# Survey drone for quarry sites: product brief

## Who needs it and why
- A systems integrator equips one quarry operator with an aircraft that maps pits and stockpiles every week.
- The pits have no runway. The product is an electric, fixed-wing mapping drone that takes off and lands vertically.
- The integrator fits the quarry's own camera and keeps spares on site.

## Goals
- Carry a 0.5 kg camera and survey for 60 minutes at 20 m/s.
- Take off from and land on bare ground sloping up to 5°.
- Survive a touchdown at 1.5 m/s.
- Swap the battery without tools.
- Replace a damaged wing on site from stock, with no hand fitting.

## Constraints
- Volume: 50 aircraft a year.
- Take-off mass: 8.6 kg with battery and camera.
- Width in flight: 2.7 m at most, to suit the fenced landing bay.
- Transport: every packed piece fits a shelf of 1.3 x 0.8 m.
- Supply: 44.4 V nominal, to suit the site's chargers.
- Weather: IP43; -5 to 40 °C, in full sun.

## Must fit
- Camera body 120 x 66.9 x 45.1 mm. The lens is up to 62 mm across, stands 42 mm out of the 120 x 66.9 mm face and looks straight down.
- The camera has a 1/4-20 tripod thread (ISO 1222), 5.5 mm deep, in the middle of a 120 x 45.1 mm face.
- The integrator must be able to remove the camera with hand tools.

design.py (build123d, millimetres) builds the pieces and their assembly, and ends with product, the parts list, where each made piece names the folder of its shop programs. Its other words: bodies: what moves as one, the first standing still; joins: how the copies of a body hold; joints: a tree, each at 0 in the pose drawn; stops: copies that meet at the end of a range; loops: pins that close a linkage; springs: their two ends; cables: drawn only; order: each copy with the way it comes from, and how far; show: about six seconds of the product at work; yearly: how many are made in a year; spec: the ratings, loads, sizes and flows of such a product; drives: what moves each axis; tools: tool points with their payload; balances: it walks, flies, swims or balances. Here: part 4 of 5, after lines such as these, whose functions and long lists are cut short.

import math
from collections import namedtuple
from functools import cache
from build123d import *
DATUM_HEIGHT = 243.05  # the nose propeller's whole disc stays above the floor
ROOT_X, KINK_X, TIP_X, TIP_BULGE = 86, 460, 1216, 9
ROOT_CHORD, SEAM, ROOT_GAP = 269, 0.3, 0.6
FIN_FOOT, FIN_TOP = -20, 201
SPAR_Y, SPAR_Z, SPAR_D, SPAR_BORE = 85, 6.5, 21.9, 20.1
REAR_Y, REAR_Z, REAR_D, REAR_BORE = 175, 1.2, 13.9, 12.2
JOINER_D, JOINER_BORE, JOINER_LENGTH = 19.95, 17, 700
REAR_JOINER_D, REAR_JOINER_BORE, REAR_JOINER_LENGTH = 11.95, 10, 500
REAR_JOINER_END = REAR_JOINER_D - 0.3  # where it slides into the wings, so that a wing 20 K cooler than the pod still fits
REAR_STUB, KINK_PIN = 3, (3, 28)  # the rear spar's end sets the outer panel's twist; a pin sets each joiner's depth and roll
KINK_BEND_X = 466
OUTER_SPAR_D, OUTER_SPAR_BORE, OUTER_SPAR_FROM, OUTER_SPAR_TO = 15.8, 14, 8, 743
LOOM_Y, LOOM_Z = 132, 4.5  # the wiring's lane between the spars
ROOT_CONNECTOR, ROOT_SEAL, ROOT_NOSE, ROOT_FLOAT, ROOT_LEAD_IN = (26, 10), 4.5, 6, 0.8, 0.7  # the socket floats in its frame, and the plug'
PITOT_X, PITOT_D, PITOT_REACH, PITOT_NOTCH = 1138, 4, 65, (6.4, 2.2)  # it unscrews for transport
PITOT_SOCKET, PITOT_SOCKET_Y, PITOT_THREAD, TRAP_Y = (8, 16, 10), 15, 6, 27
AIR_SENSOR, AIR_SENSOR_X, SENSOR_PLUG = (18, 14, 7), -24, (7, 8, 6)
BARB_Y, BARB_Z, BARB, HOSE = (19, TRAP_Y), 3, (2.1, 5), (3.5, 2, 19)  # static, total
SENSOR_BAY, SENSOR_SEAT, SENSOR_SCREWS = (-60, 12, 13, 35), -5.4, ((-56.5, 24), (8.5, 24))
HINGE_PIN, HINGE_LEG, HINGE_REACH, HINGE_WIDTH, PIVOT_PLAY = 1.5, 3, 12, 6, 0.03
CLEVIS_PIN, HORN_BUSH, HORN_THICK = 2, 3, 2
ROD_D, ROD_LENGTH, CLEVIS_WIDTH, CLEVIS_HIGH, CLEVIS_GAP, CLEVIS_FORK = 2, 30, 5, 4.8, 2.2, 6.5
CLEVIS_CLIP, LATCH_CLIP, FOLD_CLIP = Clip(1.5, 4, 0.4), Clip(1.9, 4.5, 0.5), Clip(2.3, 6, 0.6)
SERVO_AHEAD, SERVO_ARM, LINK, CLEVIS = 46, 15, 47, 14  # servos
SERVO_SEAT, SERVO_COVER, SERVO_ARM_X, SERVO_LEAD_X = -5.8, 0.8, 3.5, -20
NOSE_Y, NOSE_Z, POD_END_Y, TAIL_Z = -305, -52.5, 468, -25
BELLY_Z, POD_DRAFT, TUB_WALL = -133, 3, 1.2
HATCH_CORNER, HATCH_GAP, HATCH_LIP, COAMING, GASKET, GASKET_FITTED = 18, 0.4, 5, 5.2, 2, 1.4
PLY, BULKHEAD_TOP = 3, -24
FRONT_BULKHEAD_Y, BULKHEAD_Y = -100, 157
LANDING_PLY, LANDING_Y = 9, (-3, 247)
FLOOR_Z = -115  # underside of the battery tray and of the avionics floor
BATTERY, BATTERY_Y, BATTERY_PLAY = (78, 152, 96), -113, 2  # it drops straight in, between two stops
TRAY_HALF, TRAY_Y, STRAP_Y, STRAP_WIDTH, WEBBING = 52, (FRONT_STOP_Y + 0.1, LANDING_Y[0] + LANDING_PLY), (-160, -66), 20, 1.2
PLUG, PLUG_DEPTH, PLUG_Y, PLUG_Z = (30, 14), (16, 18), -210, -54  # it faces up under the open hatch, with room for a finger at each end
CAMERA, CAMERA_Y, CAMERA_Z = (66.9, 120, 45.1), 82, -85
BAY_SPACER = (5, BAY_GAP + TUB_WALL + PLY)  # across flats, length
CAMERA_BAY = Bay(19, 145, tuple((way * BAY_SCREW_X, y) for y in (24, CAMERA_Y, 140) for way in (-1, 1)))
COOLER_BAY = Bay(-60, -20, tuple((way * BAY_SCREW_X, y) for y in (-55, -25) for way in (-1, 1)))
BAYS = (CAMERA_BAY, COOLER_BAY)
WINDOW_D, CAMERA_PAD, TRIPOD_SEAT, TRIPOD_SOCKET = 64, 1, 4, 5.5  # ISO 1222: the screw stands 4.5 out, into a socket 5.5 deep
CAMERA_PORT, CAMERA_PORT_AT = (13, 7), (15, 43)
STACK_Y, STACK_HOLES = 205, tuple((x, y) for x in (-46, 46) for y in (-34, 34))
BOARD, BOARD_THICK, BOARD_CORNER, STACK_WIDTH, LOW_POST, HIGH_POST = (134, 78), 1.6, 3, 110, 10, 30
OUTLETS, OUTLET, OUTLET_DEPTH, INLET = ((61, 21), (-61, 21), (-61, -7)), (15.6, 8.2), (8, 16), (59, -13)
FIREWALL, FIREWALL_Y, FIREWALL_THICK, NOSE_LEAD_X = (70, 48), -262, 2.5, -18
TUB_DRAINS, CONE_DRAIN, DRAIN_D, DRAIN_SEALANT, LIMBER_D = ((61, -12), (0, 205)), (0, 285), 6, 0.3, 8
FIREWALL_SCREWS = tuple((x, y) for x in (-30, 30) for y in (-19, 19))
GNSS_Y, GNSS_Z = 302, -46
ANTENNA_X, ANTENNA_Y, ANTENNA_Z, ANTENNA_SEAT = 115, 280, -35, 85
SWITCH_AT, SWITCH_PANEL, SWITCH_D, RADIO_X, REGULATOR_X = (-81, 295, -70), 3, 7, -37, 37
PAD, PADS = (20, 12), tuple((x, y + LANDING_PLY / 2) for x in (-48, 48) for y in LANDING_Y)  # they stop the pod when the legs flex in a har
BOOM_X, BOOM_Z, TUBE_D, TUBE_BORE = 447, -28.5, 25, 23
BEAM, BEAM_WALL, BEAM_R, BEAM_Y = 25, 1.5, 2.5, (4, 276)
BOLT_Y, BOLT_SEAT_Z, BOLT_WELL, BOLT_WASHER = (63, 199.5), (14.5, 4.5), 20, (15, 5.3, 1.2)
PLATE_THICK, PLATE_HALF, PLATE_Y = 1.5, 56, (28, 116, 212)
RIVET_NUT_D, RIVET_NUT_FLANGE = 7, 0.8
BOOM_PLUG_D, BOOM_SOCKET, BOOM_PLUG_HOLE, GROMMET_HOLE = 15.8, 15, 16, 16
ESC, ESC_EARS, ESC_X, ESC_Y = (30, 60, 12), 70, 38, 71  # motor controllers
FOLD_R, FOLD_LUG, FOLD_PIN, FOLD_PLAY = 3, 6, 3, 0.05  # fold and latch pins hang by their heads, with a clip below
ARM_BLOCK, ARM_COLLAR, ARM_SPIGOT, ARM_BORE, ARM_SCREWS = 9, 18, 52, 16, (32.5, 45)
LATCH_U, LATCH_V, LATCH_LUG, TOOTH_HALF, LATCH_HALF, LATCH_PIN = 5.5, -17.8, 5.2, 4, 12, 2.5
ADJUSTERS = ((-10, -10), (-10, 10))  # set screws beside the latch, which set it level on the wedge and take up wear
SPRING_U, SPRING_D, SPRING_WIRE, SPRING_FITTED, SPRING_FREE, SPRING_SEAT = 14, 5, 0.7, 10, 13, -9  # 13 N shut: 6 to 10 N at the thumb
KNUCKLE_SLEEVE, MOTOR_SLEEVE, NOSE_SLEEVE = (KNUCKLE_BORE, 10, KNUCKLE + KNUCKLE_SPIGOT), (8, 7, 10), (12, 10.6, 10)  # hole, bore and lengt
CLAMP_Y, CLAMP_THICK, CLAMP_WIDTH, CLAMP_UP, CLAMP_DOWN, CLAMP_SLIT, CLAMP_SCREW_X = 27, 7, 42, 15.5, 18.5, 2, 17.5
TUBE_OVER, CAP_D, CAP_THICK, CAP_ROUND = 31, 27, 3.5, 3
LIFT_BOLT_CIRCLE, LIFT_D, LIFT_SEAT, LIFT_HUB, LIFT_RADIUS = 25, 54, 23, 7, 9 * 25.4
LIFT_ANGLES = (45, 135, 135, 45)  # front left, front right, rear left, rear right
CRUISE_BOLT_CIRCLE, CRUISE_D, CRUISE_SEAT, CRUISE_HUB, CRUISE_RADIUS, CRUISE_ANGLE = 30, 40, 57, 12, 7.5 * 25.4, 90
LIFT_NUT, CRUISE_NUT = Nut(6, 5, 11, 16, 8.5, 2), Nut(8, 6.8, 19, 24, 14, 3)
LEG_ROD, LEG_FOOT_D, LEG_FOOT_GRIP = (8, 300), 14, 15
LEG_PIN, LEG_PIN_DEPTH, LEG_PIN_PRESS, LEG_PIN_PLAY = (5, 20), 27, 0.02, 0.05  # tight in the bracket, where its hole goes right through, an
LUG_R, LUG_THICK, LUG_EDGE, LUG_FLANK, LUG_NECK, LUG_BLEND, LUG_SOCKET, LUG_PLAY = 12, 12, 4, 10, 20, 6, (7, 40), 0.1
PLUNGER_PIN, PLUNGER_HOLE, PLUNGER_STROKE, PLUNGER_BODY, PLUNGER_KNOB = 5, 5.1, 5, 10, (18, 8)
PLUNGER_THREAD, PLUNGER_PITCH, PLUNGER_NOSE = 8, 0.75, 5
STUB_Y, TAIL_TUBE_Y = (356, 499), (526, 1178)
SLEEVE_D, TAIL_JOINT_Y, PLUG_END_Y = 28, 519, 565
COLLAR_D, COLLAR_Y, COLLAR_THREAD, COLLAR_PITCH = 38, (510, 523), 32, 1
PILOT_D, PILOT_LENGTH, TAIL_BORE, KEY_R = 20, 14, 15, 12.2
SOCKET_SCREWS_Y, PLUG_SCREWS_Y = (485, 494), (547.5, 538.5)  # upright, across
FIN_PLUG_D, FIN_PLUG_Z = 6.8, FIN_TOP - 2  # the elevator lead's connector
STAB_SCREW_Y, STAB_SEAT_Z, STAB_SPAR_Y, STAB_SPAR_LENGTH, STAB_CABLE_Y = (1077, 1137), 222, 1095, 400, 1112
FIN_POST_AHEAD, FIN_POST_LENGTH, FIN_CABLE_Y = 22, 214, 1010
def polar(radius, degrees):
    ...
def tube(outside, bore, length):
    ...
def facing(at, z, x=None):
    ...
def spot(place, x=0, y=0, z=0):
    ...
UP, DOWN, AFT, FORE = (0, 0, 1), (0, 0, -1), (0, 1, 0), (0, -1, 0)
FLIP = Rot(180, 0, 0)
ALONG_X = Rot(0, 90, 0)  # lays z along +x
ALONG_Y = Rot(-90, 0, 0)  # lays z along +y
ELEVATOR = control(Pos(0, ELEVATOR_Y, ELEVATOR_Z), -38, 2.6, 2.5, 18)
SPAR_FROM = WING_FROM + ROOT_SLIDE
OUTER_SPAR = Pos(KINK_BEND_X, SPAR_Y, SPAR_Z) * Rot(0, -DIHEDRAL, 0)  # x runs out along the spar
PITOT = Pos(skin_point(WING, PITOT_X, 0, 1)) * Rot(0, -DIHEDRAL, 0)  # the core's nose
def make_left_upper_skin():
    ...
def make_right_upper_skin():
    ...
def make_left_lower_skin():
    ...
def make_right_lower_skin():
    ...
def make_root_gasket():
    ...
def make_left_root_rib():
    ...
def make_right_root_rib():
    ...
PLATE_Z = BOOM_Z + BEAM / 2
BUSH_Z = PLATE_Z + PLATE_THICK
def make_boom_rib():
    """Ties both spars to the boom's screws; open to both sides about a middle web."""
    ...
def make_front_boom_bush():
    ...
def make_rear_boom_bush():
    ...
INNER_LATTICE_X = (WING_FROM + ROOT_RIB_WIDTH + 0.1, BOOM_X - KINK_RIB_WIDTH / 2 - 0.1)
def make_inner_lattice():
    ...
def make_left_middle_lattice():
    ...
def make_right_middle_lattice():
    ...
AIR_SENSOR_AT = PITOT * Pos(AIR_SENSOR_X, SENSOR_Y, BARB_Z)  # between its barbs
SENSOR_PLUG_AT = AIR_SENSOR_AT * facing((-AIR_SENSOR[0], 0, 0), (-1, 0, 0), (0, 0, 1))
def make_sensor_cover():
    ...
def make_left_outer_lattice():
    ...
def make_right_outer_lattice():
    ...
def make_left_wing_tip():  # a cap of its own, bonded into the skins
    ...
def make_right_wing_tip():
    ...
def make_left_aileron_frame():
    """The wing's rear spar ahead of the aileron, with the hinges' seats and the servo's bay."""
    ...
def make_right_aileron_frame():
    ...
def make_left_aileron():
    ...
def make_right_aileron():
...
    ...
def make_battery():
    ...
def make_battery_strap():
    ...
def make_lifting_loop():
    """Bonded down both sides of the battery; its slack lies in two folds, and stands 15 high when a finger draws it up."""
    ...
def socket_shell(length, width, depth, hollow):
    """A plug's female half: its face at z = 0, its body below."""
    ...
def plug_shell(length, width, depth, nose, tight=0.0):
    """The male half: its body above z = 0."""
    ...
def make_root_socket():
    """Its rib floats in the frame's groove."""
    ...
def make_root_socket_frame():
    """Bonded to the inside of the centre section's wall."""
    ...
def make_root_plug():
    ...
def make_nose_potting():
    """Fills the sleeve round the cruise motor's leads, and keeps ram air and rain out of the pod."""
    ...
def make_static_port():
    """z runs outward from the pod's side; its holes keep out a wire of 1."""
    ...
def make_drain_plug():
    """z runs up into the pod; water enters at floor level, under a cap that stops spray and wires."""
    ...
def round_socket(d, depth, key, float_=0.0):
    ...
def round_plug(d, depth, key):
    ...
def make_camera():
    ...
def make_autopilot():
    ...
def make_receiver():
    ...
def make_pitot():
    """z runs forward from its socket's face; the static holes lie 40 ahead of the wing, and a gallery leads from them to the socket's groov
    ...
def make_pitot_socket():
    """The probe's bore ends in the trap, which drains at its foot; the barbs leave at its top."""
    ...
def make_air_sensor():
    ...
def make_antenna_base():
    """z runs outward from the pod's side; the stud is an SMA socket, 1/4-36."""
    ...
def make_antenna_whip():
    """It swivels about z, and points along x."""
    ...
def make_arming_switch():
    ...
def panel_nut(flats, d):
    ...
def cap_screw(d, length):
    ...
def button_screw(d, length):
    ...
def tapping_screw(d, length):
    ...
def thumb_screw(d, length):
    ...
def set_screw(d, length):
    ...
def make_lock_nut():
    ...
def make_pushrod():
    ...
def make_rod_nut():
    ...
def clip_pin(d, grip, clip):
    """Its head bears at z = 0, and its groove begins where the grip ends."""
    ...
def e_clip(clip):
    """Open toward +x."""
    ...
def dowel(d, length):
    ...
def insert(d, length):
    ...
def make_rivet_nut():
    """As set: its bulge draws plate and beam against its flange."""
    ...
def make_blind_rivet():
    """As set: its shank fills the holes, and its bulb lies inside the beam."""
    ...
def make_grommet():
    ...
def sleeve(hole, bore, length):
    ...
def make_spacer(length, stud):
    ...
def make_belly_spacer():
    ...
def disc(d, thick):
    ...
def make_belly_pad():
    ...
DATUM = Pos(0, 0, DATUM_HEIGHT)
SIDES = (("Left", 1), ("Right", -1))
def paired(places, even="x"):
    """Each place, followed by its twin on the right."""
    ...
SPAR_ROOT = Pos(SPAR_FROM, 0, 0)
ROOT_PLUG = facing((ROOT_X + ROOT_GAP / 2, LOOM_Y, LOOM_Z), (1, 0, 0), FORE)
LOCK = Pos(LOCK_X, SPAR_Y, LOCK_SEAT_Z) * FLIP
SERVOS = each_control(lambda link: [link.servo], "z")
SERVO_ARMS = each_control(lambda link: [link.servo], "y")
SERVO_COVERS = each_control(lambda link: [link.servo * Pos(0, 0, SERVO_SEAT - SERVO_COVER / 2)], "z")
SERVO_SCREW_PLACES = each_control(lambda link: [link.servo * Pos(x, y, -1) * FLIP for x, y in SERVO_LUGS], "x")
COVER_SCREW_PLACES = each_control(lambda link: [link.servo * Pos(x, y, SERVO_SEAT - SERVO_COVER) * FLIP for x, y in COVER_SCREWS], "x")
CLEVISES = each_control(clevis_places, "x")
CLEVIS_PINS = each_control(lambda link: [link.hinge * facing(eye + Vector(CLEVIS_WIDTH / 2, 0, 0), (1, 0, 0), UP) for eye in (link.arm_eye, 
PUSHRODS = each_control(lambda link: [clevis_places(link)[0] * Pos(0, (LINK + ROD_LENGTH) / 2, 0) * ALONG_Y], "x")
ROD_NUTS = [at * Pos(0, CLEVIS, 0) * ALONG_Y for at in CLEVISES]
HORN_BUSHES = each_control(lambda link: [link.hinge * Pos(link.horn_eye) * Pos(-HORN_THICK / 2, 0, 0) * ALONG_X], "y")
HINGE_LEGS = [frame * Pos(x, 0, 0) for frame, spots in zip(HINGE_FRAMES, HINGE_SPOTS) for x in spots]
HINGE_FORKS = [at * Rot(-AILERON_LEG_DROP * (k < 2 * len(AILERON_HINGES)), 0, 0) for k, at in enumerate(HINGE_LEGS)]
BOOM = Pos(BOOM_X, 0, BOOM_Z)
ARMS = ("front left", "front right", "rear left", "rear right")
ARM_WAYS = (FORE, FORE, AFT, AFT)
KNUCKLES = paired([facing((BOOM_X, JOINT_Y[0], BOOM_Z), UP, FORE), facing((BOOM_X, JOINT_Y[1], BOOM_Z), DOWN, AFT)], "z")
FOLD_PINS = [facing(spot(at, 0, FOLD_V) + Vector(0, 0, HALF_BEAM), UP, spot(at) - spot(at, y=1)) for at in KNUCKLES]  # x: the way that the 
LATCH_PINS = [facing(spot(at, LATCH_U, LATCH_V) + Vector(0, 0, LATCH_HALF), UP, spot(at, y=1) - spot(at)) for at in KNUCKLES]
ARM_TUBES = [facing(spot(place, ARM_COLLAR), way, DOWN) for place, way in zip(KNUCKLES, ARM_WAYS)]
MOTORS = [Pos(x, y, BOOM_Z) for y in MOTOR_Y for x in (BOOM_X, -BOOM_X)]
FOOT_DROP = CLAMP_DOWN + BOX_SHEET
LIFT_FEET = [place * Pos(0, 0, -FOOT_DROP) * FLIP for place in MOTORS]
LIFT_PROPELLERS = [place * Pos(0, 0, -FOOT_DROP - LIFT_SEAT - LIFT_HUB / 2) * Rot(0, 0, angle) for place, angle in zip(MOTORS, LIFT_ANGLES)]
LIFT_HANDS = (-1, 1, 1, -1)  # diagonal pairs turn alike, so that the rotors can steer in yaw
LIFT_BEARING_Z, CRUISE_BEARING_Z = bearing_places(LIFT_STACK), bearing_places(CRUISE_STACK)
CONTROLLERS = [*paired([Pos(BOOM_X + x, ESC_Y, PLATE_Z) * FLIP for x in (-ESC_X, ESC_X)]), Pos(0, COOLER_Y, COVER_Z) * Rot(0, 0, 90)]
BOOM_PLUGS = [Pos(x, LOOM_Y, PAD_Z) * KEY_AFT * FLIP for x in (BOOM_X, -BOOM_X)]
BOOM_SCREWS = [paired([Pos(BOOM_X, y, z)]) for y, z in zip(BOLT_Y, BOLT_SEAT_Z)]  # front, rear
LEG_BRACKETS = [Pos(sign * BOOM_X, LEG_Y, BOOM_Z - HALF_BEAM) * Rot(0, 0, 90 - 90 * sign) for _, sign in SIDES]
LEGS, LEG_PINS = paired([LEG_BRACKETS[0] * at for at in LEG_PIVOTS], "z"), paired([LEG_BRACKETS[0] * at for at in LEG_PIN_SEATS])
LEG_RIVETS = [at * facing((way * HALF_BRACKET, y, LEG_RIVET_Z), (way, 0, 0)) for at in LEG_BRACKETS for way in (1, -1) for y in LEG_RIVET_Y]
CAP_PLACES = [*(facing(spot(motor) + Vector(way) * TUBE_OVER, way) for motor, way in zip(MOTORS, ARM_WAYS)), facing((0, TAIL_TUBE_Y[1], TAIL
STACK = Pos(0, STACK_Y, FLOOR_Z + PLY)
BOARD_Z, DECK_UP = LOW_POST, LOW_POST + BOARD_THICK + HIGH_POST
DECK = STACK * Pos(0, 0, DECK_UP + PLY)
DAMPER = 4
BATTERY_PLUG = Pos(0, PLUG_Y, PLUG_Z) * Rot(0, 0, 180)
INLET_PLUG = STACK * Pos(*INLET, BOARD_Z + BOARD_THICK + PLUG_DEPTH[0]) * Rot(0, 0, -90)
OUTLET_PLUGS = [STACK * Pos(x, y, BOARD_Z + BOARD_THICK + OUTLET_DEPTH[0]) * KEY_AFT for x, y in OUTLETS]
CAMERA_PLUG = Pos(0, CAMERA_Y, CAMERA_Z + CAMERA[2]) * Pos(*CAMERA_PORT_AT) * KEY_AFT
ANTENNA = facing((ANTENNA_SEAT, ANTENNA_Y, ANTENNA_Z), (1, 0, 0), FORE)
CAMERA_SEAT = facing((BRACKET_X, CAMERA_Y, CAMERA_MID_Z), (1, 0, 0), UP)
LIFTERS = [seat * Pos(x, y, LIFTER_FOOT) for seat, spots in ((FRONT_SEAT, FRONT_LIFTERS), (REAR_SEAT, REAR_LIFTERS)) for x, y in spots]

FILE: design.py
TAIL_SCREWS = [TAIL_JOINT * facing((*polar(SLEEVE_D / 2, turn), z), (*polar(1, turn), 0)) for places in (SOCKET_SCREWS_Y, PLUG_SCREWS_Y) for z, turn, _ in cross_holes(places, 3)]
TAIL_CONNECTOR = TAIL_JOINT * Pos(0, 0, -PILOT_LENGTH - 0.2)
LINERS = [TAIL_JOINT * Pos(0, 0, min(places) - LINER_SCREWS[0] - TAIL_JOINT_Y) * Rot(0, 0, turn) for places, turn in ((SOCKET_SCREWS_Y, 0), (PLUG_SCREWS_Y, 90))]
BAY_SPOTS = [Pos(x, y, COVER_Z) for bay in BAYS for x, y in bay.screws]
EARS, ON_EAR, ON_PLATE = (-ESC_EARS / 2, ESC_EARS / 2), Pos(0, 0, ESC_EAR), Pos(0, 0, -PLATE_THICK) * FLIP

if __name__ == "__main__":
    assembly = Compound(children=[
        DATUM * make_tub(),  # Tub-1
        DATUM * make_front_deck(),  # Front deck-1
        DATUM * make_centre_section(),  # Centre section-1
        DATUM * make_tail_cone(),  # Tail cone-1
        DATUM * make_front_hatch(),  # Front hatch-1
        DATUM * make_rear_hatch(),  # Rear hatch-1
        DATUM * FRONT_SEAT * make_front_gasket(),  # Front gasket-1
        DATUM * REAR_SEAT * make_rear_gasket(),  # Rear gasket-1
        *[DATUM * at * make_bolt_sleeve() for at in BOLT_PLACES],  # Bolt sleeve
        *[DATUM * at * make_hatch_bolt() for at in BOLT_PLACES],  # Hatch bolt
        *[DATUM * at * make_hatch_spring() for at in LIFTERS],  # Hatch spring
        *[DATUM * Pos(x, y, BELLY_Z) * make_belly_pad() for x, y in PADS],  # Belly pad
        DATUM * bulkhead_place(FRONT_BULKHEAD_Y) * make_front_bulkhead(),  # Front bulkhead-1
        DATUM * bulkhead_place(BULKHEAD_Y) * make_bulkhead(),  # Bulkhead-1
        *[DATUM * bulkhead_place(y, LANDING_PLY) * make_landing_frame() for y in LANDING_Y],  # Landing frame
        *[DATUM * Pos(x, y, BELLY_Z - DRAIN_SEALANT) * make_drain_plug() for x, y in (*TUB_DRAINS, CONE_DRAIN)],  # Drain plug
        *[DATUM * at * make_static_port() for at in STATIC_PORTS],  # Static port
        DATUM * Pos(0, 0, FLOOR_Z) * make_battery_tray(),  # Battery tray-1
        DATUM * Pos(0, BATTERY_Y, FLOOR_Z + PLY) * make_battery(),  # Battery-1
        *[DATUM * Pos(0, y, FLOOR_Z) * make_battery_strap() for y in STRAP_Y],  # Battery strap
        DATUM * Pos(0, BATTERY_Y, FLOOR_Z + PLY) * make_lifting_loop(),  # Lifting loop-1
        DATUM * make_front_battery_stop(),  # Front battery stop-1
        DATUM * make_rear_battery_stop(),  # Rear battery stop-1
        DATUM * BATTERY_PLUG * socket_shell(*PLUG, PLUG_DEPTH[0], 7),  # Battery socket-1
        DATUM * BATTERY_PLUG * plug_shell(*PLUG, PLUG_DEPTH[1], 6.5, 0.04),  # Battery plug-1
        DATUM * Pos(0, 0, BELLY_Z + TUB_WALL) * make_bay_frame(CAMERA_BAY),  # Camera frame-1
        DATUM * Pos(0, 0, BELLY_Z + TUB_WALL) * make_bay_frame(COOLER_BAY),  # Panel frame-1
        *[DATUM * at * make_belly_spacer() for at in BAY_SPOTS],  # Belly spacer
        DATUM * Pos(0, 0, COVER_Z - PLATE_THICK) * make_cooling_panel(),  # Cooling panel-1
        DATUM * Pos(0, 0, COVER_Z) * make_bay_gasket(COOLER_BAY),  # Panel gasket-1
        DATUM * make_camera_hatch(),  # Camera hatch-1
        DATUM * Pos(0, 0, COVER_Z) * make_bay_gasket(CAMERA_BAY),  # Belly gasket-1
        DATUM * Pos(0, CAMERA_Y, COVER_Z) * disc(WINDOW_D, 2),  # Camera window-1
        DATUM * CAMERA_SEAT * make_camera_pad(),  # Camera pad-1
        DATUM * Pos(0, CAMERA_Y, CAMERA_Z) * make_camera(),  # Camera-1
        DATUM * CAMERA_PLUG * plug_shell(*CAMERA_PORT, 7, 5.5, 0.04),  # Camera plug-1
        DATUM * CAMERA_SEAT * Pos(0, 0, -TRIPOD_SEAT) * FLIP * button_screw(6.35, 9.5),  # Tripod screw-1
        *[DATUM * at * Pos(0, 0, -PLATE_THICK) * FLIP * button_screw(3, 6) for at in BAY_SPOTS],  # Belly screw
        DATUM * STACK * Pos(0, 0, -PLY) * make_avionics_floor(),  # Avionics floor-1
        *[DATUM * STACK * Pos(x, y, -PLY) * FLIP * button_screw(3, 8) for x, y in STACK_HOLES],  # Floor screw
        *[DATUM * STACK * Pos(x, y) * make_spacer(LOW_POST, 0) for x, y in STACK_HOLES],  # Low spacer
        DATUM * STACK * Pos(0, 0, BOARD_Z) * make_power_board(),  # Power board-1
        DATUM * INLET_PLUG * socket_shell(*PLUG, PLUG_DEPTH[0], 7),  # Inlet socket-1
        DATUM * INLET_PLUG * plug_shell(*PLUG, PLUG_DEPTH[1], 6.5, 0.04),  # Inlet plug-1
        *[DATUM * at * socket_shell(*OUTLET, OUTLET_DEPTH[0], 7) for at in OUTLET_PLUGS],  # Outlet socket
        *[DATUM * at * plug_shell(*OUTLET, OUTLET_DEPTH[1], 6.5, 0.04) for at in OUTLET_PLUGS],  # Outlet plug
        *[DATUM * STACK * Pos(x, y, BOARD_Z + BOARD_THICK) * make_spacer(HIGH_POST, 6) for x, y in STACK_HOLES],  # High spacer
        DATUM * DECK * Pos(0, 0, -PLY) * make_avionics_deck(),  # Avionics deck-1
        *[DATUM * DECK * Pos(x, y) * thumb_screw(3, 8) for x, y in STACK_HOLES],  # Deck screw
        *[DATUM * DECK * Pos(x, y) * disc(10, DAMPER) for x in (-15, 15) for y in (-28, 28)],  # Damper
        DATUM * DECK * Pos(0, 0, DAMPER) * make_autopilot(),  # Autopilot-1
        DATUM * DECK * Pos(RADIO_X, 0) * case(24, 50, 12),  # Radio-1
        DATUM * DECK * Pos(REGULATOR_X, 0) * case(24, 50, 15),  # Servo regulator-1
        DATUM * SWITCH * make_arming_switch(),  # Arming switch-1
        DATUM * SWITCH * panel_nut(10, SWITCH_D),  # Switch nut-1
        DATUM * Pos(0, GNSS_Y, GNSS_Z) * make_receiver(),  # Satellite receiver-1
        *[DATUM * at * make_antenna_base() for at in paired([ANTENNA], "y")],  # Antenna base
        *[DATUM * at * Pos(0, 0, -7) * panel_nut(8, 6.35) for at in paired([ANTENNA], "y")],  # Antenna nut
        *[DATUM * at * Pos(0, 0, ANTENNA_X - ANTENNA_SEAT) * make_antenna_whip() for at in paired([ANTENNA], "y")],  # Antenna whip
        DATUM * make_motor_mount(),  # Motor mount-1
        DATUM * NOSE * Pos(0, 0, -FIREWALL_THICK) * make_firewall(),  # Firewall-1
        *[DATUM * NOSE * Pos(x, y, -FIREWALL_THICK) * FLIP * tapping_screw(2.9, 9.5) for x, y in FIREWALL_SCREWS],  # Firewall screw
        DATUM * NOSE * Pos(NOSE_LEAD_X, 0) * FLIP * sleeve(*NOSE_SLEEVE),  # Nose sleeve-1
        DATUM * NOSE * Pos(NOSE_LEAD_X, 0) * make_nose_potting(),  # Nose potting-1
        DATUM * NOSE * make_cruise_stator(),  # Cruise stator-1
        DATUM * NOSE * make_cruise_winding(),  # Cruise winding-1
        *[DATUM * NOSE * Pos(0, 0, z) * make_motor_bearing(16, CRUISE_NUT.thread) for z in CRUISE_BEARING_Z],  # Cruise bearing
        DATUM * NOSE * Rot(0, 0, CRUISE_ANGLE) * make_cruise_bell(),  # Cruise bell-1
        *[DATUM * NOSE * Pos(x, y, -FIREWALL_THICK) * FLIP * button_screw(4, 8) for x, y in CRUISE_SCREWS],  # Cruise motor screw
        DATUM * NOSE * Pos(0, 0, CRUISE_SEAT + CRUISE_HUB / 2) * Rot(0, 0, CRUISE_ANGLE) * make_cruise_propeller(),  # Cruise propeller-1
        DATUM * NOSE * Pos(0, 0, CRUISE_SEAT + CRUISE_HUB) * make_cruise_nut(),  # Cruise nut-1
        *[DATUM * at * make_motor_controller() for at in CONTROLLERS],  # Motor controller
        DATUM * Pos(-JOINER_LENGTH / 2, SPAR_Y, SPAR_Z) * ALONG_X * make_main_joiner(),  # Main joiner-1
        DATUM * Pos(-REAR_JOINER_LENGTH / 2, REAR_Y, REAR_Z) * ALONG_X * make_rear_joiner(),  # Rear joiner-1
        DATUM * make_left_upper_skin(),  # Left upper skin-1
        DATUM * make_right_upper_skin(),  # Right upper skin-1
        DATUM * make_left_lower_skin(),  # Left lower skin-1
        DATUM * make_right_lower_skin(),  # Right lower skin-1
        DATUM * make_left_root_rib(),  # Left root rib-1
        DATUM * make_right_root_rib(),  # Right root rib-1
        *[DATUM * Pos(x, 0, 0) * make_boom_rib() for x in (BOOM_X, -BOOM_X)],  # Boom rib
        *[DATUM * at * Pos(0, 0, BUSH_Z - BOLT_SEAT_Z[0]) * make_front_boom_bush() for at in BOOM_SCREWS[0]],  # Front boom bush
        *[DATUM * at * Pos(0, 0, BUSH_Z - BOLT_SEAT_Z[1]) * make_rear_boom_bush() for at in BOOM_SCREWS[1]],  # Rear boom bush
        *[DATUM * Pos(x, 0, 0) * make_inner_lattice() for x in (0, -sum(INNER_LATTICE_X))],  # Inner lattice
        DATUM * make_left_middle_lattice(),  # Left middle lattice-1
        DATUM * make_right_middle_lattice(),  # Right middle lattice-1
        DATUM * make_left_outer_lattice(),  # Left outer lattice-1
        DATUM * make_right_outer_lattice(),  # Right outer lattice-1
        *[DATUM * at * make_inner_spar() for at in paired([SPAR_ROOT * Pos(0, SPAR_Y, SPAR_Z) * ALONG_X], "y")],  # Inner spar
        *[DATUM * at * tube(REAR_D, REAR_BORE, KINK_X + REAR_STUB - SPAR_FROM) for at in paired([SPAR_ROOT * Pos(0, REAR_Y, REAR_Z) * ALONG_X])],  # Rear spar
        *[DATUM * at * make_dihedral_joiner() for at in paired([Pos(KINK_BEND_X, SPAR_Y, SPAR_Z)], "y")],  # Dihedral joiner
        *[DATUM * Pos(x, SPAR_Y, SPAR_Z - KINK_PIN[1] / 2) * dowel(*KINK_PIN) for x in (BOOM_X, -BOOM_X)],  # Joiner pin
        DATUM * Pos(0, SPAR_Y, CENTRE_PIN_TOP - KINK_PIN[1]) * dowel(*KINK_PIN),  # Joiner pin-3
        *[DATUM * at * tube(OUTER_SPAR_D, OUTER_SPAR_BORE, OUTER_SPAR_TO - OUTER_SPAR_FROM) for at in paired([OUTER_SPAR * Pos(OUTER_SPAR_FROM, 0, 0) * ALONG_X])],  # Outer spar
        DATUM * make_left_wing_tip(),  # Left wing tip-1
        DATUM * make_right_wing_tip(),  # Right wing tip-1
        DATUM * make_left_aileron_frame(),  # Left aileron frame-1
        DATUM * make_right_aileron_frame(),  # Right aileron frame-1
        DATUM * make_left_aileron(),  # Left aileron-1
        DATUM * make_right_aileron(),  # Right aileron-1
        *[DATUM * at * make_hinge_leg() for at in HINGE_LEGS],  # Hinge leg
        *[DATUM * at * make_hinge_fork() for at in HINGE_FORKS],  # Hinge fork
        *[DATUM * at * tube(HORN_BUSH, CLEVIS_PIN + PIVOT_PLAY, HORN_THICK) for at in HORN_BUSHES],  # Horn bush
        *[DATUM * at * insert(3, 4) for at in paired([LOCK])],  # Lock insert
        *[DATUM * at * button_screw(3, 10) for at in paired([LOCK])],  # Lock screw
        *[DATUM * at * make_root_socket() for at in paired([ROOT_PLUG], "y")],  # Root socket
        *[DATUM * at * make_root_socket_frame() for at in paired([ROOT_PLUG], "y")],  # Root socket frame
        *[DATUM * at * make_root_plug() for at in paired([ROOT_PLUG], "y")],  # Root plug
        *[DATUM * at * make_root_gasket() for at in paired([ROOT_PLUG * Pos(0, 0, GASKET_FITTED - ROOT_GAP / 2 - GASKET)])],  # Root gasket
        *[DATUM * at * round_socket(BOOM_PLUG_D, BOOM_SOCKET, BOOM_SOCKET, 0.5) for at in BOOM_PLUGS],  # Boom socket
        *[DATUM * at * round_plug(BOOM_PLUG_D, 8, RIVET_NUT_FLANGE + PLATE_THICK) for at in BOOM_PLUGS],  # Boom plug
        DATUM * AIR_SENSOR_AT * make_air_sensor(),  # Airspeed sensor-1
        DATUM * SENSOR_PLUG_AT * plug_shell(*SENSOR_PLUG, 4, 0.04),  # Sensor plug-1
        DATUM * PITOT * make_pitot_socket(),  # Pitot socket-1
        *[DATUM * PITOT * Pos(AIR_SENSOR_X + 0.5, y, BARB_Z) * ALONG_X * tube(*HOSE) for y in BARB_Y],  # Pitot hose
        DATUM * PITOT * facing((0, PITOT_SOCKET_Y, 0), FORE, (1, 0, 0)) * make_pitot(),  # Pitot probe-1
        DATUM * PITOT * Pos(0, 0, SENSOR_SEAT - SERVO_COVER) * make_sensor_cover(),  # Sensor cover-1
        *[DATUM * at * make_servo_case() for at in SERVOS],  # Servo
        *[DATUM * at * make_servo_arm() for at in SERVO_ARMS],  # Servo arm
        *[DATUM * at * tapping_screw(2.2, 6.5) for at in SERVO_SCREW_PLACES],  # Servo screw
        *[DATUM * at * make_servo_cover() for at in SERVO_COVERS],  # Servo cover
        *[DATUM * at * tapping_screw(2.2, 6.5) for at in COVER_SCREW_PLACES],  # Cover screw
        *[DATUM * PITOT * Pos(x, y, SENSOR_SEAT - SERVO_COVER) * FLIP * tapping_screw(2.2, 6.5) for x, y in SENSOR_SCREWS],  # Cover screw
        *[DATUM * at * make_clevis() for at in CLEVISES],  # Clevis
        *[DATUM * at * clip_pin(CLEVIS_PIN, CLEVIS_WIDTH, CLEVIS_CLIP) for at in CLEVIS_PINS],  # Clevis pin
        *[DATUM * at * Pos(0, 0, -CLEVIS_WIDTH - CLEVIS_CLIP.thick) * e_clip(CLEVIS_CLIP) for at in CLEVIS_PINS],  # Clevis clip
        *[DATUM * at * make_pushrod() for at in PUSHRODS],  # Pushrod
        *[DATUM * at * make_rod_nut() for at in ROD_NUTS],  # Pushrod nut
        *[DATUM * Pos(x, 0, BOOM_Z) * make_beam() for x in (BOOM_X, -BOOM_X)],  # Boom beam

        *[DATUM * Pos(x, 0, PLATE_Z) * make_boom_plate() for x in (BOOM_X, -BOOM_X)],  # Boom plate
        *[DATUM * at * make_rivet_nut() for at in paired([Pos(BOOM_X, y, PLATE_Z + PLATE_THICK) for y in BOLT_Y])],  # Rivet nut
        *[DATUM * at * tube(*BOLT_WASHER) for pair in BOOM_SCREWS for at in pair],  # Boom washer
        *[DATUM * at * Pos(0, 0, BOLT_WASHER[2]) * button_screw(5, 40) for at in BOOM_SCREWS[0]],  # Front boom screw
        *[DATUM * at * Pos(0, 0, BOLT_WASHER[2]) * button_screw(5, 30) for at in BOOM_SCREWS[1]],  # Rear boom screw
        *[DATUM * at * make_grommet() for at in paired([BOOM * facing((way * HALF_BEAM, LOOM_Y, 0), (way, 0, 0)) for way in (1, -1)])],  # Grommet
        *[DATUM * at * Pos(0, y) * ON_PLATE * button_screw(3, 10) for at in CONTROLLERS for y in EARS],  # Controller screw
        *[DATUM * at * Pos(0, y) * ON_EAR * make_lock_nut() for at in CONTROLLERS for y in EARS],  # Controller nut
        *[DATUM * at * make_boom_knuckle() for at in KNUCKLES],  # Boom knuckle
        *[DATUM * at * side * button_screw(3, 5) for at in KNUCKLES for side in KNUCKLE_SCREWS],  # Knuckle screw
        *[DATUM * at * make_arm_knuckle() for at in KNUCKLES],  # Arm knuckle
        *[DATUM * at * clip_pin(FOLD_PIN - PIVOT_PLAY, BEAM, FOLD_CLIP) for at in FOLD_PINS],  # Fold pin
        *[DATUM * at * Pos(0, 0, -BEAM - FOLD_CLIP.thick) * e_clip(FOLD_CLIP) for at in FOLD_PINS],  # Fold clip
        *[DATUM * at * Pos(8, v, z) * ALONG_X * set_screw(3, 8) for at in KNUCKLES for v, z in ADJUSTERS],  # Latch adjuster
        *[DATUM * at * Pos(u, 0) * ALONG_X * sleeve(*KNUCKLE_SLEEVE) for u in (-KNUCKLE_SLEEVE[2], 0) for at in KNUCKLES],  # Knuckle sleeve
        *[DATUM * at * make_latch() for at in KNUCKLES],  # Latch
        *[DATUM * at * clip_pin(LATCH_PIN - PIVOT_PLAY, 2 * LATCH_HALF, LATCH_CLIP) for at in LATCH_PINS],  # Latch pin
        *[DATUM * at * Pos(0, 0, -2 * LATCH_HALF - LATCH_CLIP.thick) * e_clip(LATCH_CLIP) for at in LATCH_PINS],  # Latch clip
        *[DATUM * at * facing((SPRING_U, SPRING_SEAT, 0), FORE) * make_latch_spring() for at in KNUCKLES],  # Latch spring
        *[DATUM * at * make_arm_tube(ARM_REACH[0]) for at in ARM_TUBES[:2]],  # Front arm tube
        *[DATUM * at * make_arm_tube(ARM_REACH[1]) for at in ARM_TUBES[2:]],  # Rear arm tube
        *[DATUM * Pos(spot(at, u) + Vector(0, 0, TUBE_D / 2)) * button_screw(3, 5) for at in KNUCKLES for u in ARM_SCREWS],  # Arm screw
        *[DATUM * at * make_tube_cap() for at in CAP_PLACES],  # Tube cap
        *[DATUM * at * facing((0, y, 0), FORE, (1, 0, 0)) * make_tube_clamp() for at in MOTORS for y in (-CLAMP_Y, CLAMP_Y)],  # Tube clamp
        *[DATUM * at * Pos(0, 0, -FOOT_DROP) * make_motor_plate() for at in MOTORS],  # Motor plate
        *[DATUM * at * Pos(0, -way[1] * LEAD_HOLE, -FOOT_DROP) * sleeve(*MOTOR_SLEEVE) for at, way in zip(MOTORS, ARM_WAYS)],  # Motor sleeve
        *[DATUM * at * Pos(0, 0, CLAMP_UP) * make_box_lid() for at in MOTORS],  # Box lid
        *[DATUM * at * Pos(x, y) * cap_screw(3, 30) for at in LIFT_FEET for x, y in CLAMP_SCREWS],  # Clamp screw
        *[DATUM * at * Pos(x, y, -CLAMP_DOWN) * cap_screw(3, 6) for at in MOTORS for x, y in LIFT_SCREWS],  # Lift motor screw
        *[DATUM * at * make_lift_stator() for at in LIFT_FEET],  # Lift stator
        *[DATUM * at * make_lift_winding() for at in LIFT_FEET],  # Lift winding
        *[DATUM * at * Pos(0, 0, z) * make_motor_bearing(13, LIFT_NUT.thread) for at in LIFT_FEET for z in LIFT_BEARING_Z],  # Lift bearing
        *[DATUM * at * Rot(0, 0, -angle) * make_lift_bell() for at, angle in zip(LIFT_FEET, LIFT_ANGLES)],  # Lift bell
        *[DATUM * at * make_lift_propeller(hand) for at, hand in zip(LIFT_PROPELLERS, LIFT_HANDS) if hand < 0],  # Clockwise propeller
        *[DATUM * at * make_lift_propeller(hand) for at, hand in zip(LIFT_PROPELLERS, LIFT_HANDS) if hand > 0],  # Anticlockwise propeller
        *[DATUM * at * Pos(0, 0, LIFT_SEAT + LIFT_HUB) * make_lift_nut() for at in LIFT_FEET],  # Lift nut
        *[DATUM * at * make_leg_bracket() for at in LEG_BRACKETS],  # Leg bracket
        *[DATUM * at * make_blind_rivet() for at in LEG_RIVETS],  # Bracket rivet
        *[DATUM * at * make_leg_lug() for at in LEGS],  # Leg lug
        *[DATUM * at * dowel(*LEG_PIN) for at in LEG_PINS],  # Leg pin
        *[DATUM * at * Pos(LUG_SOCKET[0], 0, 0) * ALONG_X * dowel(*LEG_ROD) for at in LEGS],  # Leg rod
        *[DATUM * at * Pos(LUG_SOCKET[0] + LEG_ROD[1], 0, 0) * ALONG_X * make_leg_foot() for at in LEGS],  # Leg foot
        *[DATUM * at * PLUNGER_SEAT * make_plunger_body() for at in LEGS],  # Plunger body
        *[DATUM * at * PLUNGER_SEAT * make_plunger_pin() for at in LEGS],  # Plunger pin
        DATUM * Pos(0, STUB_Y[0], TAIL_Z) * ALONG_Y * make_tail_stub(),  # Tail stub-1
        DATUM * TAIL_JOINT * make_tail_socket(),  # Tail socket-1
        DATUM * TAIL_JOINT * make_tail_plug(),  # Tail plug-1
        DATUM * TAIL_JOINT * make_tail_collar(),  # Tail collar-1
        DATUM * TAIL_JOINT * Pos(0, KEY_R, -4) * dowel(2, 8),  # Tail key-1
        *[DATUM * at * button_screw(3, 6) for at in TAIL_SCREWS],  # Tail screw
        *[DATUM * at * make_tube_liner() for at in LINERS],  # Tube liner
        DATUM * TAIL_JOINT * COLLAR_LOCK * set_screw(3, 3),  # Collar lock screw-1
        DATUM * TAIL_CONNECTOR * round_socket(TAIL_BORE - 0.1, 10, 5.5),  # Tail connector socket-1
        DATUM * TAIL_CONNECTOR * round_plug(TAIL_BORE - 0.1, 12, 12),  # Tail connector plug-1
        DATUM * Pos(0, TAIL_TUBE_Y[0], TAIL_Z) * ALONG_Y * make_tail_tube(),  # Tail tube-1
        DATUM * make_fin(),  # Fin-1
        DATUM * FIN_POST * tube(6, 4, FIN_POST_LENGTH),  # Fin post-1
        DATUM * make_rudder(),  # Rudder-1
        *[DATUM * Pos(0, y, FIN_TOP) * insert(4, 8) for y in STAB_SCREW_Y],  # Fin insert
        DATUM * FIN_PLUG * round_socket(FIN_PLUG_D, 8, 8),  # Fin socket-1
        DATUM * FIN_PLUG * round_plug(FIN_PLUG_D, 5, 5),  # Stabiliser plug-1
        DATUM * make_left_stabiliser(),  # Left stabiliser-1
        DATUM * make_right_stabiliser(),  # Right stabiliser-1
        DATUM * Pos(-STAB_SPAR_LENGTH / 2, STAB_SPAR_Y, STAB_SPAR_Z) * ALONG_X * tube(8, 6, STAB_SPAR_LENGTH),  # Stabiliser spar-1
        DATUM * make_left_elevator(),  # Left elevator-1
        DATUM * make_right_elevator(),  # Right elevator-1
        DATUM * ELEVATOR.hinge * Pos(-ELEVATOR_JOINER_LENGTH / 2, ELEVATOR_JOINER_Y, -0.5) * ALONG_X * disc(4, ELEVATOR_JOINER_LENGTH),  # Elevator joiner-1
        *[DATUM * Pos(0, y, STAB_SEAT_Z) * tube(9, 4.3, 0.8) for y in STAB_SCREW_Y],  # Stabiliser washer
        *[DATUM * Pos(0, y, STAB_SEAT_Z + 0.8) * cap_screw(4, 30) for y in STAB_SCREW_Y],  # Stabiliser screw
    ])


# ---------------------------------------------------------------- the product

WHITE, BLACK, CARBON, BLADE, STEEL = "#eeeef0 paint", "#1b1b1d paint", "#2c2c2e plastic", "#4a4a4c plastic", "stainless steel"
ALLOY, HARD_ALLOY = "aluminium 6061-T6", "aluminium 7075-T6"


def made(material, finish, *names, **more):
    return {name: {"folder": name.lower().replace(" ", "_"), "material": material, "finish": finish, **more} for name in names}


def bought(what, finish, grams, **more):
    return {"bought": what, "finish": finish, "grams": grams, **more}


def carbon(what, outside, bore, length):
    # Bought with the length and the holes that are drawn: its supplier cuts and drills it
    return bought(f"carbon fibre {what} {outside:g} x {bore:g} x {length:.0f}".replace(" x 0 x", " x"), CARBON, round(math.pi / 4 * (outside ** 2 - bore ** 2) * length * 0.00155, 1), material="carbon fibre")


def thread(male, d, pitch, a, b, x=0, y=0):
    return {"male": male, "d": d, "pitch": pitch, "from": [x, y, a], "to": [x, y, b]}


def sided(*names):
    return [f"{side} {name}" for name in names for side, _ in SIDES]


def copy(name, *numbers):
    return [f"{name}-{k}" for k in numbers or (1,)]


def share(name, index, count=1):
    """The copies that belong to that one of several like units."""
    return [f"{name}-{index * count + k + 1}" for k in range(count)]


def world(point):
    return [round(v, 3) for v in Vector(point) + Vector(0, 0, DATUM_HEIGHT)]


def way_of(place, x=0, y=0, z=0):
    return [round(v, 5) for v in spot(place, x, y, z) - spot(place)]


LIFT_MOTOR = "outrunner motor 54 x 23, 24 slots, 28 poles, 190 rpm/V, 44.4 V 700 W, 30 A peak"
CRUISE_MOTOR = "outrunner motor 40 x 46, 180 rpm/V, 44.4 V 1200 W for 60 s, with index sensor"
SERVO = "digital wing servo 30 x 10 x 30, metal gears 300:1, 6 V 0.75 N m, 0.15 s for 60 degrees, plug-in lead"
WHIP = "swivel whip antenna 2.4 GHz with SMA bulkhead socket, friction hinge"
ROOT_SOCKET = f"keyed blind-mate socket, floating {ROOT_FLOAT:g} in its frame, 2 power contacts 60 A and 10 signal contacts 3 A"
HINGE = "pinned nylon hinge point 3 x 24, removable steel pin"
BOLT = "sprung index bolt 4 with lock-out, sealed sleeve 8 x 26, stroke 6.5, 8 N, non-magnetic"
PLUNGER = f"sprung index plunger M{PLUNGER_THREAD} x {PLUNGER_PITCH}, stainless, hardened pin {PLUNGER_PIN}, stroke {PLUNGER_STROKE}, 5 to 12 N"

PIECES = {
    **made("ABS", WHITE, "Tub", *sided("upper skin", "lower skin")),
    **made("PA12", WHITE, "Front deck", "Centre section", "Tail cone", "Front hatch", "Rear hatch", "Camera hatch", "Fin", "Rudder", *sided("wing tip", "aileron", "stabiliser", "elevator")),
    **made("PA12", "white plastic", "Boom rib", "Inner lattice", "Front battery stop", "Rear battery stop", *sided("root rib", "middle lattice", "outer lattice", "aileron frame")),
    **made("PA12", "black plastic", "Motor mount"),
    **made("plywood", "plywood", "Front bulkhead", "Bulkhead", "Landing frame", "Battery tray", "Camera frame", "Panel frame", "Avionics floor", "Avionics deck"),
    **made("foam", "dark grey foam", "Front gasket", "Rear gasket", "Belly gasket", "Panel gasket", "Root gasket"),
    **made("rubber EPDM", "black rubber", "Camera pad"),
    **made("ABS", "white plastic", "Servo cover", "Sensor cover"),
    **made("ABS", "#1b1b1d plastic", "Box lid", "Tube cap"),
    **made(ALLOY, "#1b1b1d anodised", "Boom beam", "Latch", "Tube clamp", "Motor plate", "Firewall", "Boom plate", "Tail plug", "Lift nut", "Leg bracket"),
    **made(HARD_ALLOY, "#1b1b1d anodised", "Boom knuckle", "Arm knuckle", "Leg lug"),
    **made(ALLOY, WHITE, "Cooling panel"),
    **made(ALLOY, "#b8b8ba anodised", "Dihedral joiner", "Tube liner"),  # the oxide parts them from the carbon
    **made(ALLOY, "#1b1b1d anodised", "Tail socket", threads=[thread(True, COLLAR_THREAD, COLLAR_PITCH, THREAD_FROM, 0)]),
    **made(ALLOY, "#8c8c8e anodised", "Tail collar", threads=[thread(False, COLLAR_THREAD, COLLAR_PITCH, COLLAR_FROM, FLANGE - COLLAR_RELIEF[1])]),
    **made(ALLOY, "#b8b8ba anodised", "Front boom bush", "Rear boom bush"),
    **made(ALLOY, "aluminium", "Cruise nut"),
    **made("stainless steel 304", STEEL, "Latch spring", "Hatch spring"),
    **made("FR4", "green", "Power board"),
    "Main joiner": carbon("tube, ground to", JOINER_D, JOINER_BORE, JOINER_LENGTH),
    "Rear joiner": {**carbon(f"tube, ends ground to {REAR_JOINER_END:g}, middle to", REAR_JOINER_D, REAR_JOINER_BORE, REAR_JOINER_LENGTH), "grams": 23.2},
    "Inner spar": carbon("tube, ground to", SPAR_D, SPAR_BORE, KINK_X - SPAR_FROM),
    "Rear spar": carbon("tube, ground to", REAR_D, REAR_BORE, KINK_X + REAR_STUB - SPAR_FROM),
    "Outer spar": carbon("tube, ground to", OUTER_SPAR_D, OUTER_SPAR_BORE, OUTER_SPAR_TO - OUTER_SPAR_FROM),
    "Front arm tube": carbon("tube", TUBE_D, TUBE_BORE, ARM_REACH[0] + TUBE_OVER - ARM_COLLAR),
    "Rear arm tube": carbon("tube", TUBE_D, TUBE_BORE, ARM_REACH[1] + TUBE_OVER - ARM_COLLAR),
    "Tail stub": carbon("tube", TUBE_D, TUBE_BORE, STUB_Y[1] - STUB_Y[0]),
    "Tail tube": carbon("tube", TUBE_D, TUBE_BORE, TAIL_TUBE_Y[1] - TAIL_TUBE_Y[0]),
    "Fin post": carbon("tube", 6, 4, FIN_POST_LENGTH),
    "Stabiliser spar": carbon("tube", 8, 6, STAB_SPAR_LENGTH),
    "Elevator joiner": carbon("rod", 4, 0, ELEVATOR_JOINER_LENGTH),
    "Hinge leg": bought(HINGE, "white plastic", 0.1, material="PA6"),
    "Hinge fork": bought(HINGE, "white plastic", 0.2, material="PA6"),
    "Horn bush": bought("brass bush 2 x 3 x 2", "brass", 0.06, material="brass C360"),
    "Bolt sleeve": bought(BOLT, "aluminium", 3),
    "Hatch bolt": bought(BOLT, STEEL, 4),
    "Plunger body": bought(PLUNGER, STEEL, 4.5, threads=[thread(True, PLUNGER_THREAD, PLUNGER_PITCH, 0, -PLUNGER_NOSE)]),
    "Plunger pin": bought(PLUNGER, "black plastic", 5),
    "Leg rod": bought("pultruded glass fibre rod {:g} x {:g}".format(*LEG_ROD), CARBON, 30, material="glass fibre"),
    "Leg foot": bought(f"round rubber end cap {LEG_ROD[0]} x {LEG_FOOT_D}", "black rubber", 2.6, material="rubber EPDM"),
    "Leg pin": bought("hardened stainless dowel pin ISO 8734, {:g} m6 x {:g}".format(*LEG_PIN), STEEL, 3, material="stainless steel 420"),
    "Bracket rivet": bought("blind rivet ISO 15983, 3.2 x 8, stainless", STEEL, 0.7, set=True),
    "Clevis": bought("aluminium clevis M2 for a pin of 2", "#1b1b1d anodised", 0.5, material=HARD_ALLOY, threads=[{"male": False, "d": ROD_D, "pitch": 0.4, "from": [0, CLEVIS, 0], "to": [0, CLEVIS_FORK, 0]}]),
    "Lift stator": bought(LIFT_MOTOR, BLACK, 62, threads=[thread(False, 3, 0.5, 0, 4.5, x, y) for x, y in LIFT_SCREWS]),
    "Lift winding": bought(LIFT_MOTOR, "copper", 34),
    "Lift bearing": bought(LIFT_MOTOR, "steel", 3),
    "Lift bell": bought(LIFT_MOTOR, "#77777a anodised", 48, threads=[thread(True, LIFT_NUT.thread, 1, LIFT_SEAT + LIFT_HUB - 1, LIFT_SHAFT_TO)]),
    "Cruise stator": bought(CRUISE_MOTOR, BLACK, 110, threads=[thread(False, 4, 0.7, 0, 6, x, y) for x, y in CRUISE_SCREWS]),
    "Cruise winding": bought(CRUISE_MOTOR, "copper", 55),
    "Cruise bearing": bought(CRUISE_MOTOR, "steel", 4),
    "Cruise bell": bought(CRUISE_MOTOR, "#77777a anodised", 95, threads=[thread(True, CRUISE_NUT.thread, 1.25, CRUISE_SEAT + CRUISE_HUB - 1, CRUISE_SHAFT_TO)]),
    "Clockwise propeller": bought("carbon propeller 18 x 6.1, clockwise", BLADE, 32),
    "Anticlockwise propeller": bought("carbon propeller 18 x 6.1, anticlockwise", BLADE, 32),
    "Cruise propeller": bought("carbon propeller 15 x 10", "#5c5c5e plastic", 35),
    "Motor controller": bought("sensorless brushless motor controller, 44.4 V 60 A, sealed, finned aluminium case, plug-in leads, with brake and propeller parking", BLACK, 48),
    "Servo": bought(SERVO, "#8a1f24 anodised", 21),
    "Servo arm": bought(SERVO, BLACK, 2),
    "Battery": bought("lithium polymer pack 12S 44.4 V 14 Ah with protection board, thermistor and 150 A fuse", "#2b4d8a plastic", 2450),
    "Battery strap": bought("hook-and-loop strap 20 mm", "black fabric", 7, material="fabric", flexible=True),
    "Lifting loop": bought("self-adhesive webbing 20 mm", "black fabric", 4, material="fabric", flexible=True),
    "Battery socket": bought("AS150U panel connector, 150 A", "black plastic", 14),
    "Battery plug": bought("AS150U anti-spark connector, 150 A", "black plastic", 14),
    "Inlet socket": bought("AS150U upright board socket, keyed, 150 A", "black plastic", 12),
    "Inlet plug": bought("AS150U plug with cap, keyed, 150 A", "black plastic", 14),
    "Outlet socket": bought("XT60 upright board socket, 60 A", "#e0b000 plastic", 3.5),
    "Outlet plug": bought("XT60 plug with cap, 60 A", "#e0b000 plastic", 4.5),
    "Servo regulator": bought("step-down regulator 44.4 V to 6 V, 10 A, 20 A peak, aluminium case, plug-in leads", "aluminium", 38),
    "Root socket": bought(ROOT_SOCKET, "black plastic", 7),
    "Root socket frame": bought(ROOT_SOCKET, "black plastic", 1.5),
    "Root plug": bought("keyed blind-mate plug, 2 power contacts 60 A and 10 signal contacts 3 A", "black plastic", 7),
    "Boom socket": bought("round keyed blind-mate socket 16, floating 0.5, 2 power contacts 60 A and 3 signal contacts", "black plastic", 5),
    "Boom plug": bought("round keyed blind-mate plug 16, 2 power contacts 60 A and 3 signal contacts", "black plastic", 5),
    "Tail connector socket": bought("round keyed socket 15, 6 contacts 5 A", "black plastic", 2),
    "Tail connector plug": bought("round keyed plug 15, 6 contacts 5 A", "black plastic", 3),
    "Fin socket": bought("round keyed socket 7, 3 contacts 3 A", "black plastic", 0.5),
    "Stabiliser plug": bought("round keyed plug 7, 3 contacts 3 A", "black plastic", 0.5),
    "Autopilot": bought("autopilot 5 V 2.5 W with three inertial sensors and two barometers", "#d86a1a anodised", 75),
    "Damper": bought("self-adhesive silicone damper 10 x 4", "#3f7fc0 rubber", 0.4, material="silicone"),
    "Radio": bought("telemetry and control radio 2.4 GHz, 5 V 3 W, two antenna ports", "aluminium", 22),
    "Satellite receiver": bought("GNSS receiver with compass, 5 V 1 W", "black plastic", 32),
    "Pitot probe": bought("screw-in pitot-static probe 4 x 87, M4", "aluminium", 3, threads=[thread(True, PITOT_D, 0.7, 0, -PITOT_THREAD)]),
    "Pitot socket": bought("brass pitot socket M4 with drained water trap and two barbs 2", "brass", 8, material="brass C360", threads=[
        {"male": False, "d": PITOT_D, "pitch": 0.7, "from": [0, PITOT_SOCKET_Y, 0], "to": [0, PITOT_SOCKET_Y + PITOT_THREAD + 1, 0]}]),
    "Pitot hose": bought("silicone hose {:g} x {:g} x {:g}".format(*HOSE), "white rubber", 0.15, material="silicone"),
    "Airspeed sensor": bought("digital airspeed sensor, 5 V 0.1 W, two barbs 2, keyed socket", "black plastic", 3),
    "Sensor plug": bought("keyed plug, 4 contacts 1 A", "white plastic", 0.3),
    "Static port": bought("static port 8 with 19 holes of 0.8", WHITE, 0.4, material=ALLOY),
    "Drain plug": bought("labyrinth drain plug 6, IP44", "white plastic", 0.1, material="PA6"),
    "Nose potting": bought("neutral silicone potting compound", "black rubber", 0.5, material="silicone"),
    "Antenna base": bought(WHIP, "black plastic", 6, threads=[thread(True, 6.35, 0.706, 0, -9)]),
    "Antenna nut": bought("SMA bulkhead nut 1/4-36", "brass", 0.4, threads=[thread(False, 6.35, 0.706, 0, 2)]),
    "Antenna whip": bought(WHIP, "black plastic", 10),
    "Arming switch": bought("sealed push-button arming switch 5 V 0.5 A, M7 x 0.75 bush", "black plastic", 3, threads=[thread(True, SWITCH_D, 0.75, -SWITCH_PANEL, 3)]),
    "Switch nut": bought("panel nut M7 x 0.75", "nickel", 0.6, threads=[thread(False, SWITCH_D, 0.75, 0, 2)]),
    "Camera": bought("mapping camera 24.3 MP with lens, 5 V 3 W by its USB port", "black plastic", 500, threads=[
        {"male": False, "d": 6.35, "pitch": 1.27, "from": [-CAMERA[0] / 2, 0, CAMERA[2] / 2], "to": [TRIPOD_SOCKET - CAMERA[0] / 2, 0, CAMERA[2] / 2]}]),
    "Camera plug": bought("angled USB plug with trigger contacts", "black plastic", 2),
    "Camera window": bought("coated glass disc 64 x 2", "clear", 16, material="glass"),
    "Tripod screw": bought("button head screw 1/4-20 x 3/8", STEEL, 4, threads=[thread(True, 6.35, 1.27, 0, -9.5)]),
    "Low spacer": bought("aluminium hexagon spacer M3 x 10, female", "aluminium", 0.5, threads=[thread(False, 3, 0.5, 0, LOW_POST)]),
    "High spacer": bought("aluminium hexagon spacer M3 x 30, male and female", "aluminium", 2.1, threads=[thread(True, 3, 0.5, 0, -6), thread(False, 3, 0.5, HIGH_POST, HIGH_POST - 8)]),
    "Belly spacer": bought("flanged hexagon insert nut M3, 5 across flats, stainless", STEEL, 0.9, threads=[thread(False, 3, 0.5, 0, BAY_SPACER[1] + 0.8)]),
    "Boom washer": bought("large washer ISO 7093 M5, stainless", STEEL, 1.5),
    "Deck screw": bought("knurled thumb screw DIN 653 M3 x 8", STEEL, 2.6, threads=[thread(True, 3, 0.5, 0, -8)]),
    "Collar lock screw": bought("nylon-tipped set screw M3 x 3", STEEL, 0.1, threads=[thread(True, 3, 0.5, 0, -3)]),
    "Tail key": bought("hardened stainless dowel pin ISO 8734, 2 x 8", STEEL, 0.2, material="stainless steel 420"),
    **{name: bought(f"hardened stainless clevis pin with head and clip groove, {size}", STEEL, grams, material="stainless steel 420")
       for name, size, grams in (("Fold pin", "3 e8 x 25", 1.5), ("Latch pin", "2.5 e8 x 24", 1), ("Clevis pin", "2 x 5", 0.2))},
    "Rivet nut": bought("blind rivet nut M5, flat head, stainless", STEEL, 2, threads=[thread(False, 5, 0.8, -4, -12)], set=True),
    "Grommet": bought("rubber grommet 16 x 1.5", "black rubber", 0.4, material="rubber EPDM"),
    **{name: bought("silicone sleeving {:g} x {:g} x {:g}".format(*size), "black rubber", grams, material="silicone")
       for name, size, grams in (("Knuckle sleeve", KNUCKLE_SLEEVE, 1), ("Motor sleeve", MOTOR_SLEEVE, 0.1), ("Nose sleeve", NOSE_SLEEVE, 0.3))},
    **{name: {"bought": size} for name, size in {
        "Joiner pin": "ISO2338 3x28", "Belly pad": "FOOT 20x12", "Firewall screw": "TAPPING 2.9x9.5",
        "Servo screw": "TAPPING 2.2x6.5", "Cover screw": "TAPPING 2.2x6.5", "Lock insert": "INSERT M3x4", "Fin insert": "INSERT M4x8"}.items()},
    # Metal threads without a lock nut or lock screw, the propeller nuts' too but not the camera hatch's, are set with medium threadlocker, which the joins leave out
    **{name: {"bought": size, "finish": STEEL} for name, size in {
        "Floor screw": "ISO7380 M3x8", "Belly screw": "ISO7380 M3x6", "Latch adjuster": "ISO4026 M3x8", "Cruise motor screw": "ISO7380 M4x8", "Lock screw": "ISO7380 M3x10", "Front boom screw": "ISO7380 M5x40",
        "Rear boom screw": "ISO7380 M5x30", "Controller screw": "ISO7380 M3x10", "Controller nut": "ISO10511 M3", "Knuckle screw": "ISO7380 M3x5", "Arm screw": "ISO7380 M3x5", "Tail screw": "ISO7380 M3x6",
        "Stabiliser screw": "ISO4762 M4x30", "Stabiliser washer": "ISO7089 M4", "Pushrod": "ROD M2x30", "Pushrod nut": "ISO4032 M2",
        "Clevis clip": "DIN6799 1.5", "Latch clip": "DIN6799 1.9", "Fold clip": "DIN6799 2.3"}.items()},

    "Clamp screw": {"bought": "ISO4762 M3x30", "finish": "blackened stainless steel"},
    "Lift motor screw": {"bought": "ISO4762 M3x6", "finish": "blackened stainless steel"},
}

bodies, joins, joints, loops, stops, springs, drives, order = {"airframe": []}, [], [], [], [], [], [], []


def join(kind, these, *those):
    joins.extend([a, b, kind] for a in these for others in those for b in others)


def hinge_joint(name, on, place, axis, **more):
    joints.append({"name": name, "type": "hinge", "on": on, "moves": name, "at": world(spot(place)), "axis": way_of(place, *axis), **more})


def put(names, way=None, travel=40, **more):
    return {"put": names, **({"from": list(way), "travel": travel} if way else {}), **more}


def group(name, steps_, way, travel):
    return [{"group": name, "steps": steps_}, put([f"@{name}"], way, travel)]


def arm_tube(k):
    return copy("Front arm tube" if k < 2 else "Rear arm tube", k % 2 + 1)


def lift_propeller(k):
    return copy("Clockwise propeller" if LIFT_HANDS[k] < 0 else "Anticlockwise propeller", k // 2 + 1)


def lift_motor(k):
    return [*share("Lift stator", k), *share("Lift winding", k), *share("Lift bearing", k, 2)]


# Folding arms, their latches, and the lift rotors
LATCH_THROW = 13.4
for k, name in enumerate(ARMS):
    arm, latch, rotor, at = f"{name} arm", f"{name} latch", f"{name} rotor", KNUCKLES[k]
    bodies[arm] = [*arm_tube(k), *lift_motor(k), *share("Knuckle sleeve", k + 4), *(c for piece, count in (("Arm knuckle", 1), ("Latch adjuster", 2), ("Fold pin", 1), ("Fold clip", 1), ("Latch spring", 1), ("Arm screw", 2), ("Tube cap", 1), ("Tube clamp", 2),
                   ("Motor plate", 1), ("Motor sleeve", 1), ("Box lid", 1), ("Clamp screw", 4), ("Lift motor screw", 4)) for c in share(piece, k, count))]
    bodies[latch] = share("Latch", k) + share("Latch pin", k) + share("Latch clip", k)
    bodies[rotor] = share("Lift bell", k) + lift_propeller(k) + share("Lift nut", k)
    hinge_joint(arm, "airframe", at * Pos(0, FOLD_V, 0), UP, range=[0, 90], after={latch: LATCH_THROW}, holds_by=share("Latch", k) + share("Boom knuckle", k))
    hinge_joint(latch, arm, at * Pos(LATCH_U, LATCH_V, 0), UP, range=[0, LATCH_THROW])
    hinge_joint(rotor, arm, MOTORS[k] * Pos(0, 0, -FOOT_DROP - 10), (0, 0, LIFT_HANDS[k]))
    stops += [{"joint": arm, "at": angle, "between": share("Arm knuckle", k) + share("Boom knuckle", k)} for angle in (0, 90)]
    stops += [{"joint": latch, "at": LATCH_THROW, "between": share("Latch", k) + arm_tube(k)}]
    springs += [{"copy": f"Latch spring-{k + 1}", "from": [arm, world(spot(at, SPRING_U, SPRING_SEAT))], "to": [latch, world(spot(at, SPRING_U, SPRING_SEAT - SPRING_FITTED))]}]
    drives += [{"joint": rotor, "by": share("Lift stator", k) + share("Lift bell", k), "rated": 0.9, "peak": 1.5, "speed": 38000}]
    join("glue", arm_tube(k), share("Tube cap", k), share("Arm knuckle", k))
    join("glue", share("Box lid", k), share("Tube clamp", k, 2))
    join("clamp", share("Tube clamp", k, 2), arm_tube(k))
    join("glue", share("Knuckle sleeve", k) + share("Boom beam", k % 2), share("Boom knuckle", k))  # epoxy fills the spigot's play, and the screws back it
    join("glue", share("Knuckle sleeve", k + 4), share("Arm knuckle", k))
    join("glue", share("Motor sleeve", k), share("Motor plate", k))

# Each landing leg swings out once its plunger is drawn, and the plunger's spring locks it there
LEG_SWING, LEG_NAMES = 90, [f"{name} leg" for name in ARMS]
LEG_LOCKS = [f"{leg} plunger" for leg in LEG_NAMES]
for k, (leg, lock, at) in enumerate(zip(LEG_NAMES, LEG_LOCKS, LEGS)):
    bodies[leg], bodies[lock] = share("Leg lug", k) + share("Leg rod", k) + share("Leg foot", k), share("Plunger pin", k)
    hinge_joint(leg, "airframe", at, UP, range=[0, LEG_SWING], after={lock: PLUNGER_STROKE}, holds_by=share("Plunger pin", k) + share("Leg lug", k))
    joints.append({"name": lock, "type": "slide", "on": "airframe", "moves": lock, "at": world(spot(at * PLUNGER_SEAT)), "axis": way_of(at, -1), "range": [0, PLUNGER_STROKE],
                   "holds_by": share("Plunger body", k) + share("Plunger pin", k)})
    stops += [{"joint": leg, "at": angle, "between": share("Leg lug", k) + share("Leg bracket", k % 2)} for angle in (0, LEG_SWING)]
    join("glue", share("Leg rod", k), share("Leg lug", k), share("Leg foot", k))
    join("press", share("Leg pin", k), share("Leg bracket", k % 2))

# The cruise propeller reaches below the feet, so its controller parks it level, by the motor's index sensor, for take-off and landing; it is drawn upright, at its lowest
bodies["cruise propeller"] = ["Cruise bell-1", "Cruise propeller-1", "Cruise nut-1"]
hinge_joint("cruise propeller", "airframe", NOSE * Pos(0, 0, 20), UP)
drives += [{"joint": "cruise propeller", "by": ["Cruise stator-1", "Cruise bell-1"], "rated": 0.9, "peak": 1.4, "speed": 45000}]  # full throttle on a full battery: 7840 rpm, 1.03 N m, 20 A

# Control surfaces: servo arm, pushrod and horn close a four-bar loop
SURFACES = (["Left aileron-1"], ["Right aileron-1"], ["Left elevator-1", "Right elevator-1", "Elevator joiner-1"], ["Rudder-1"])
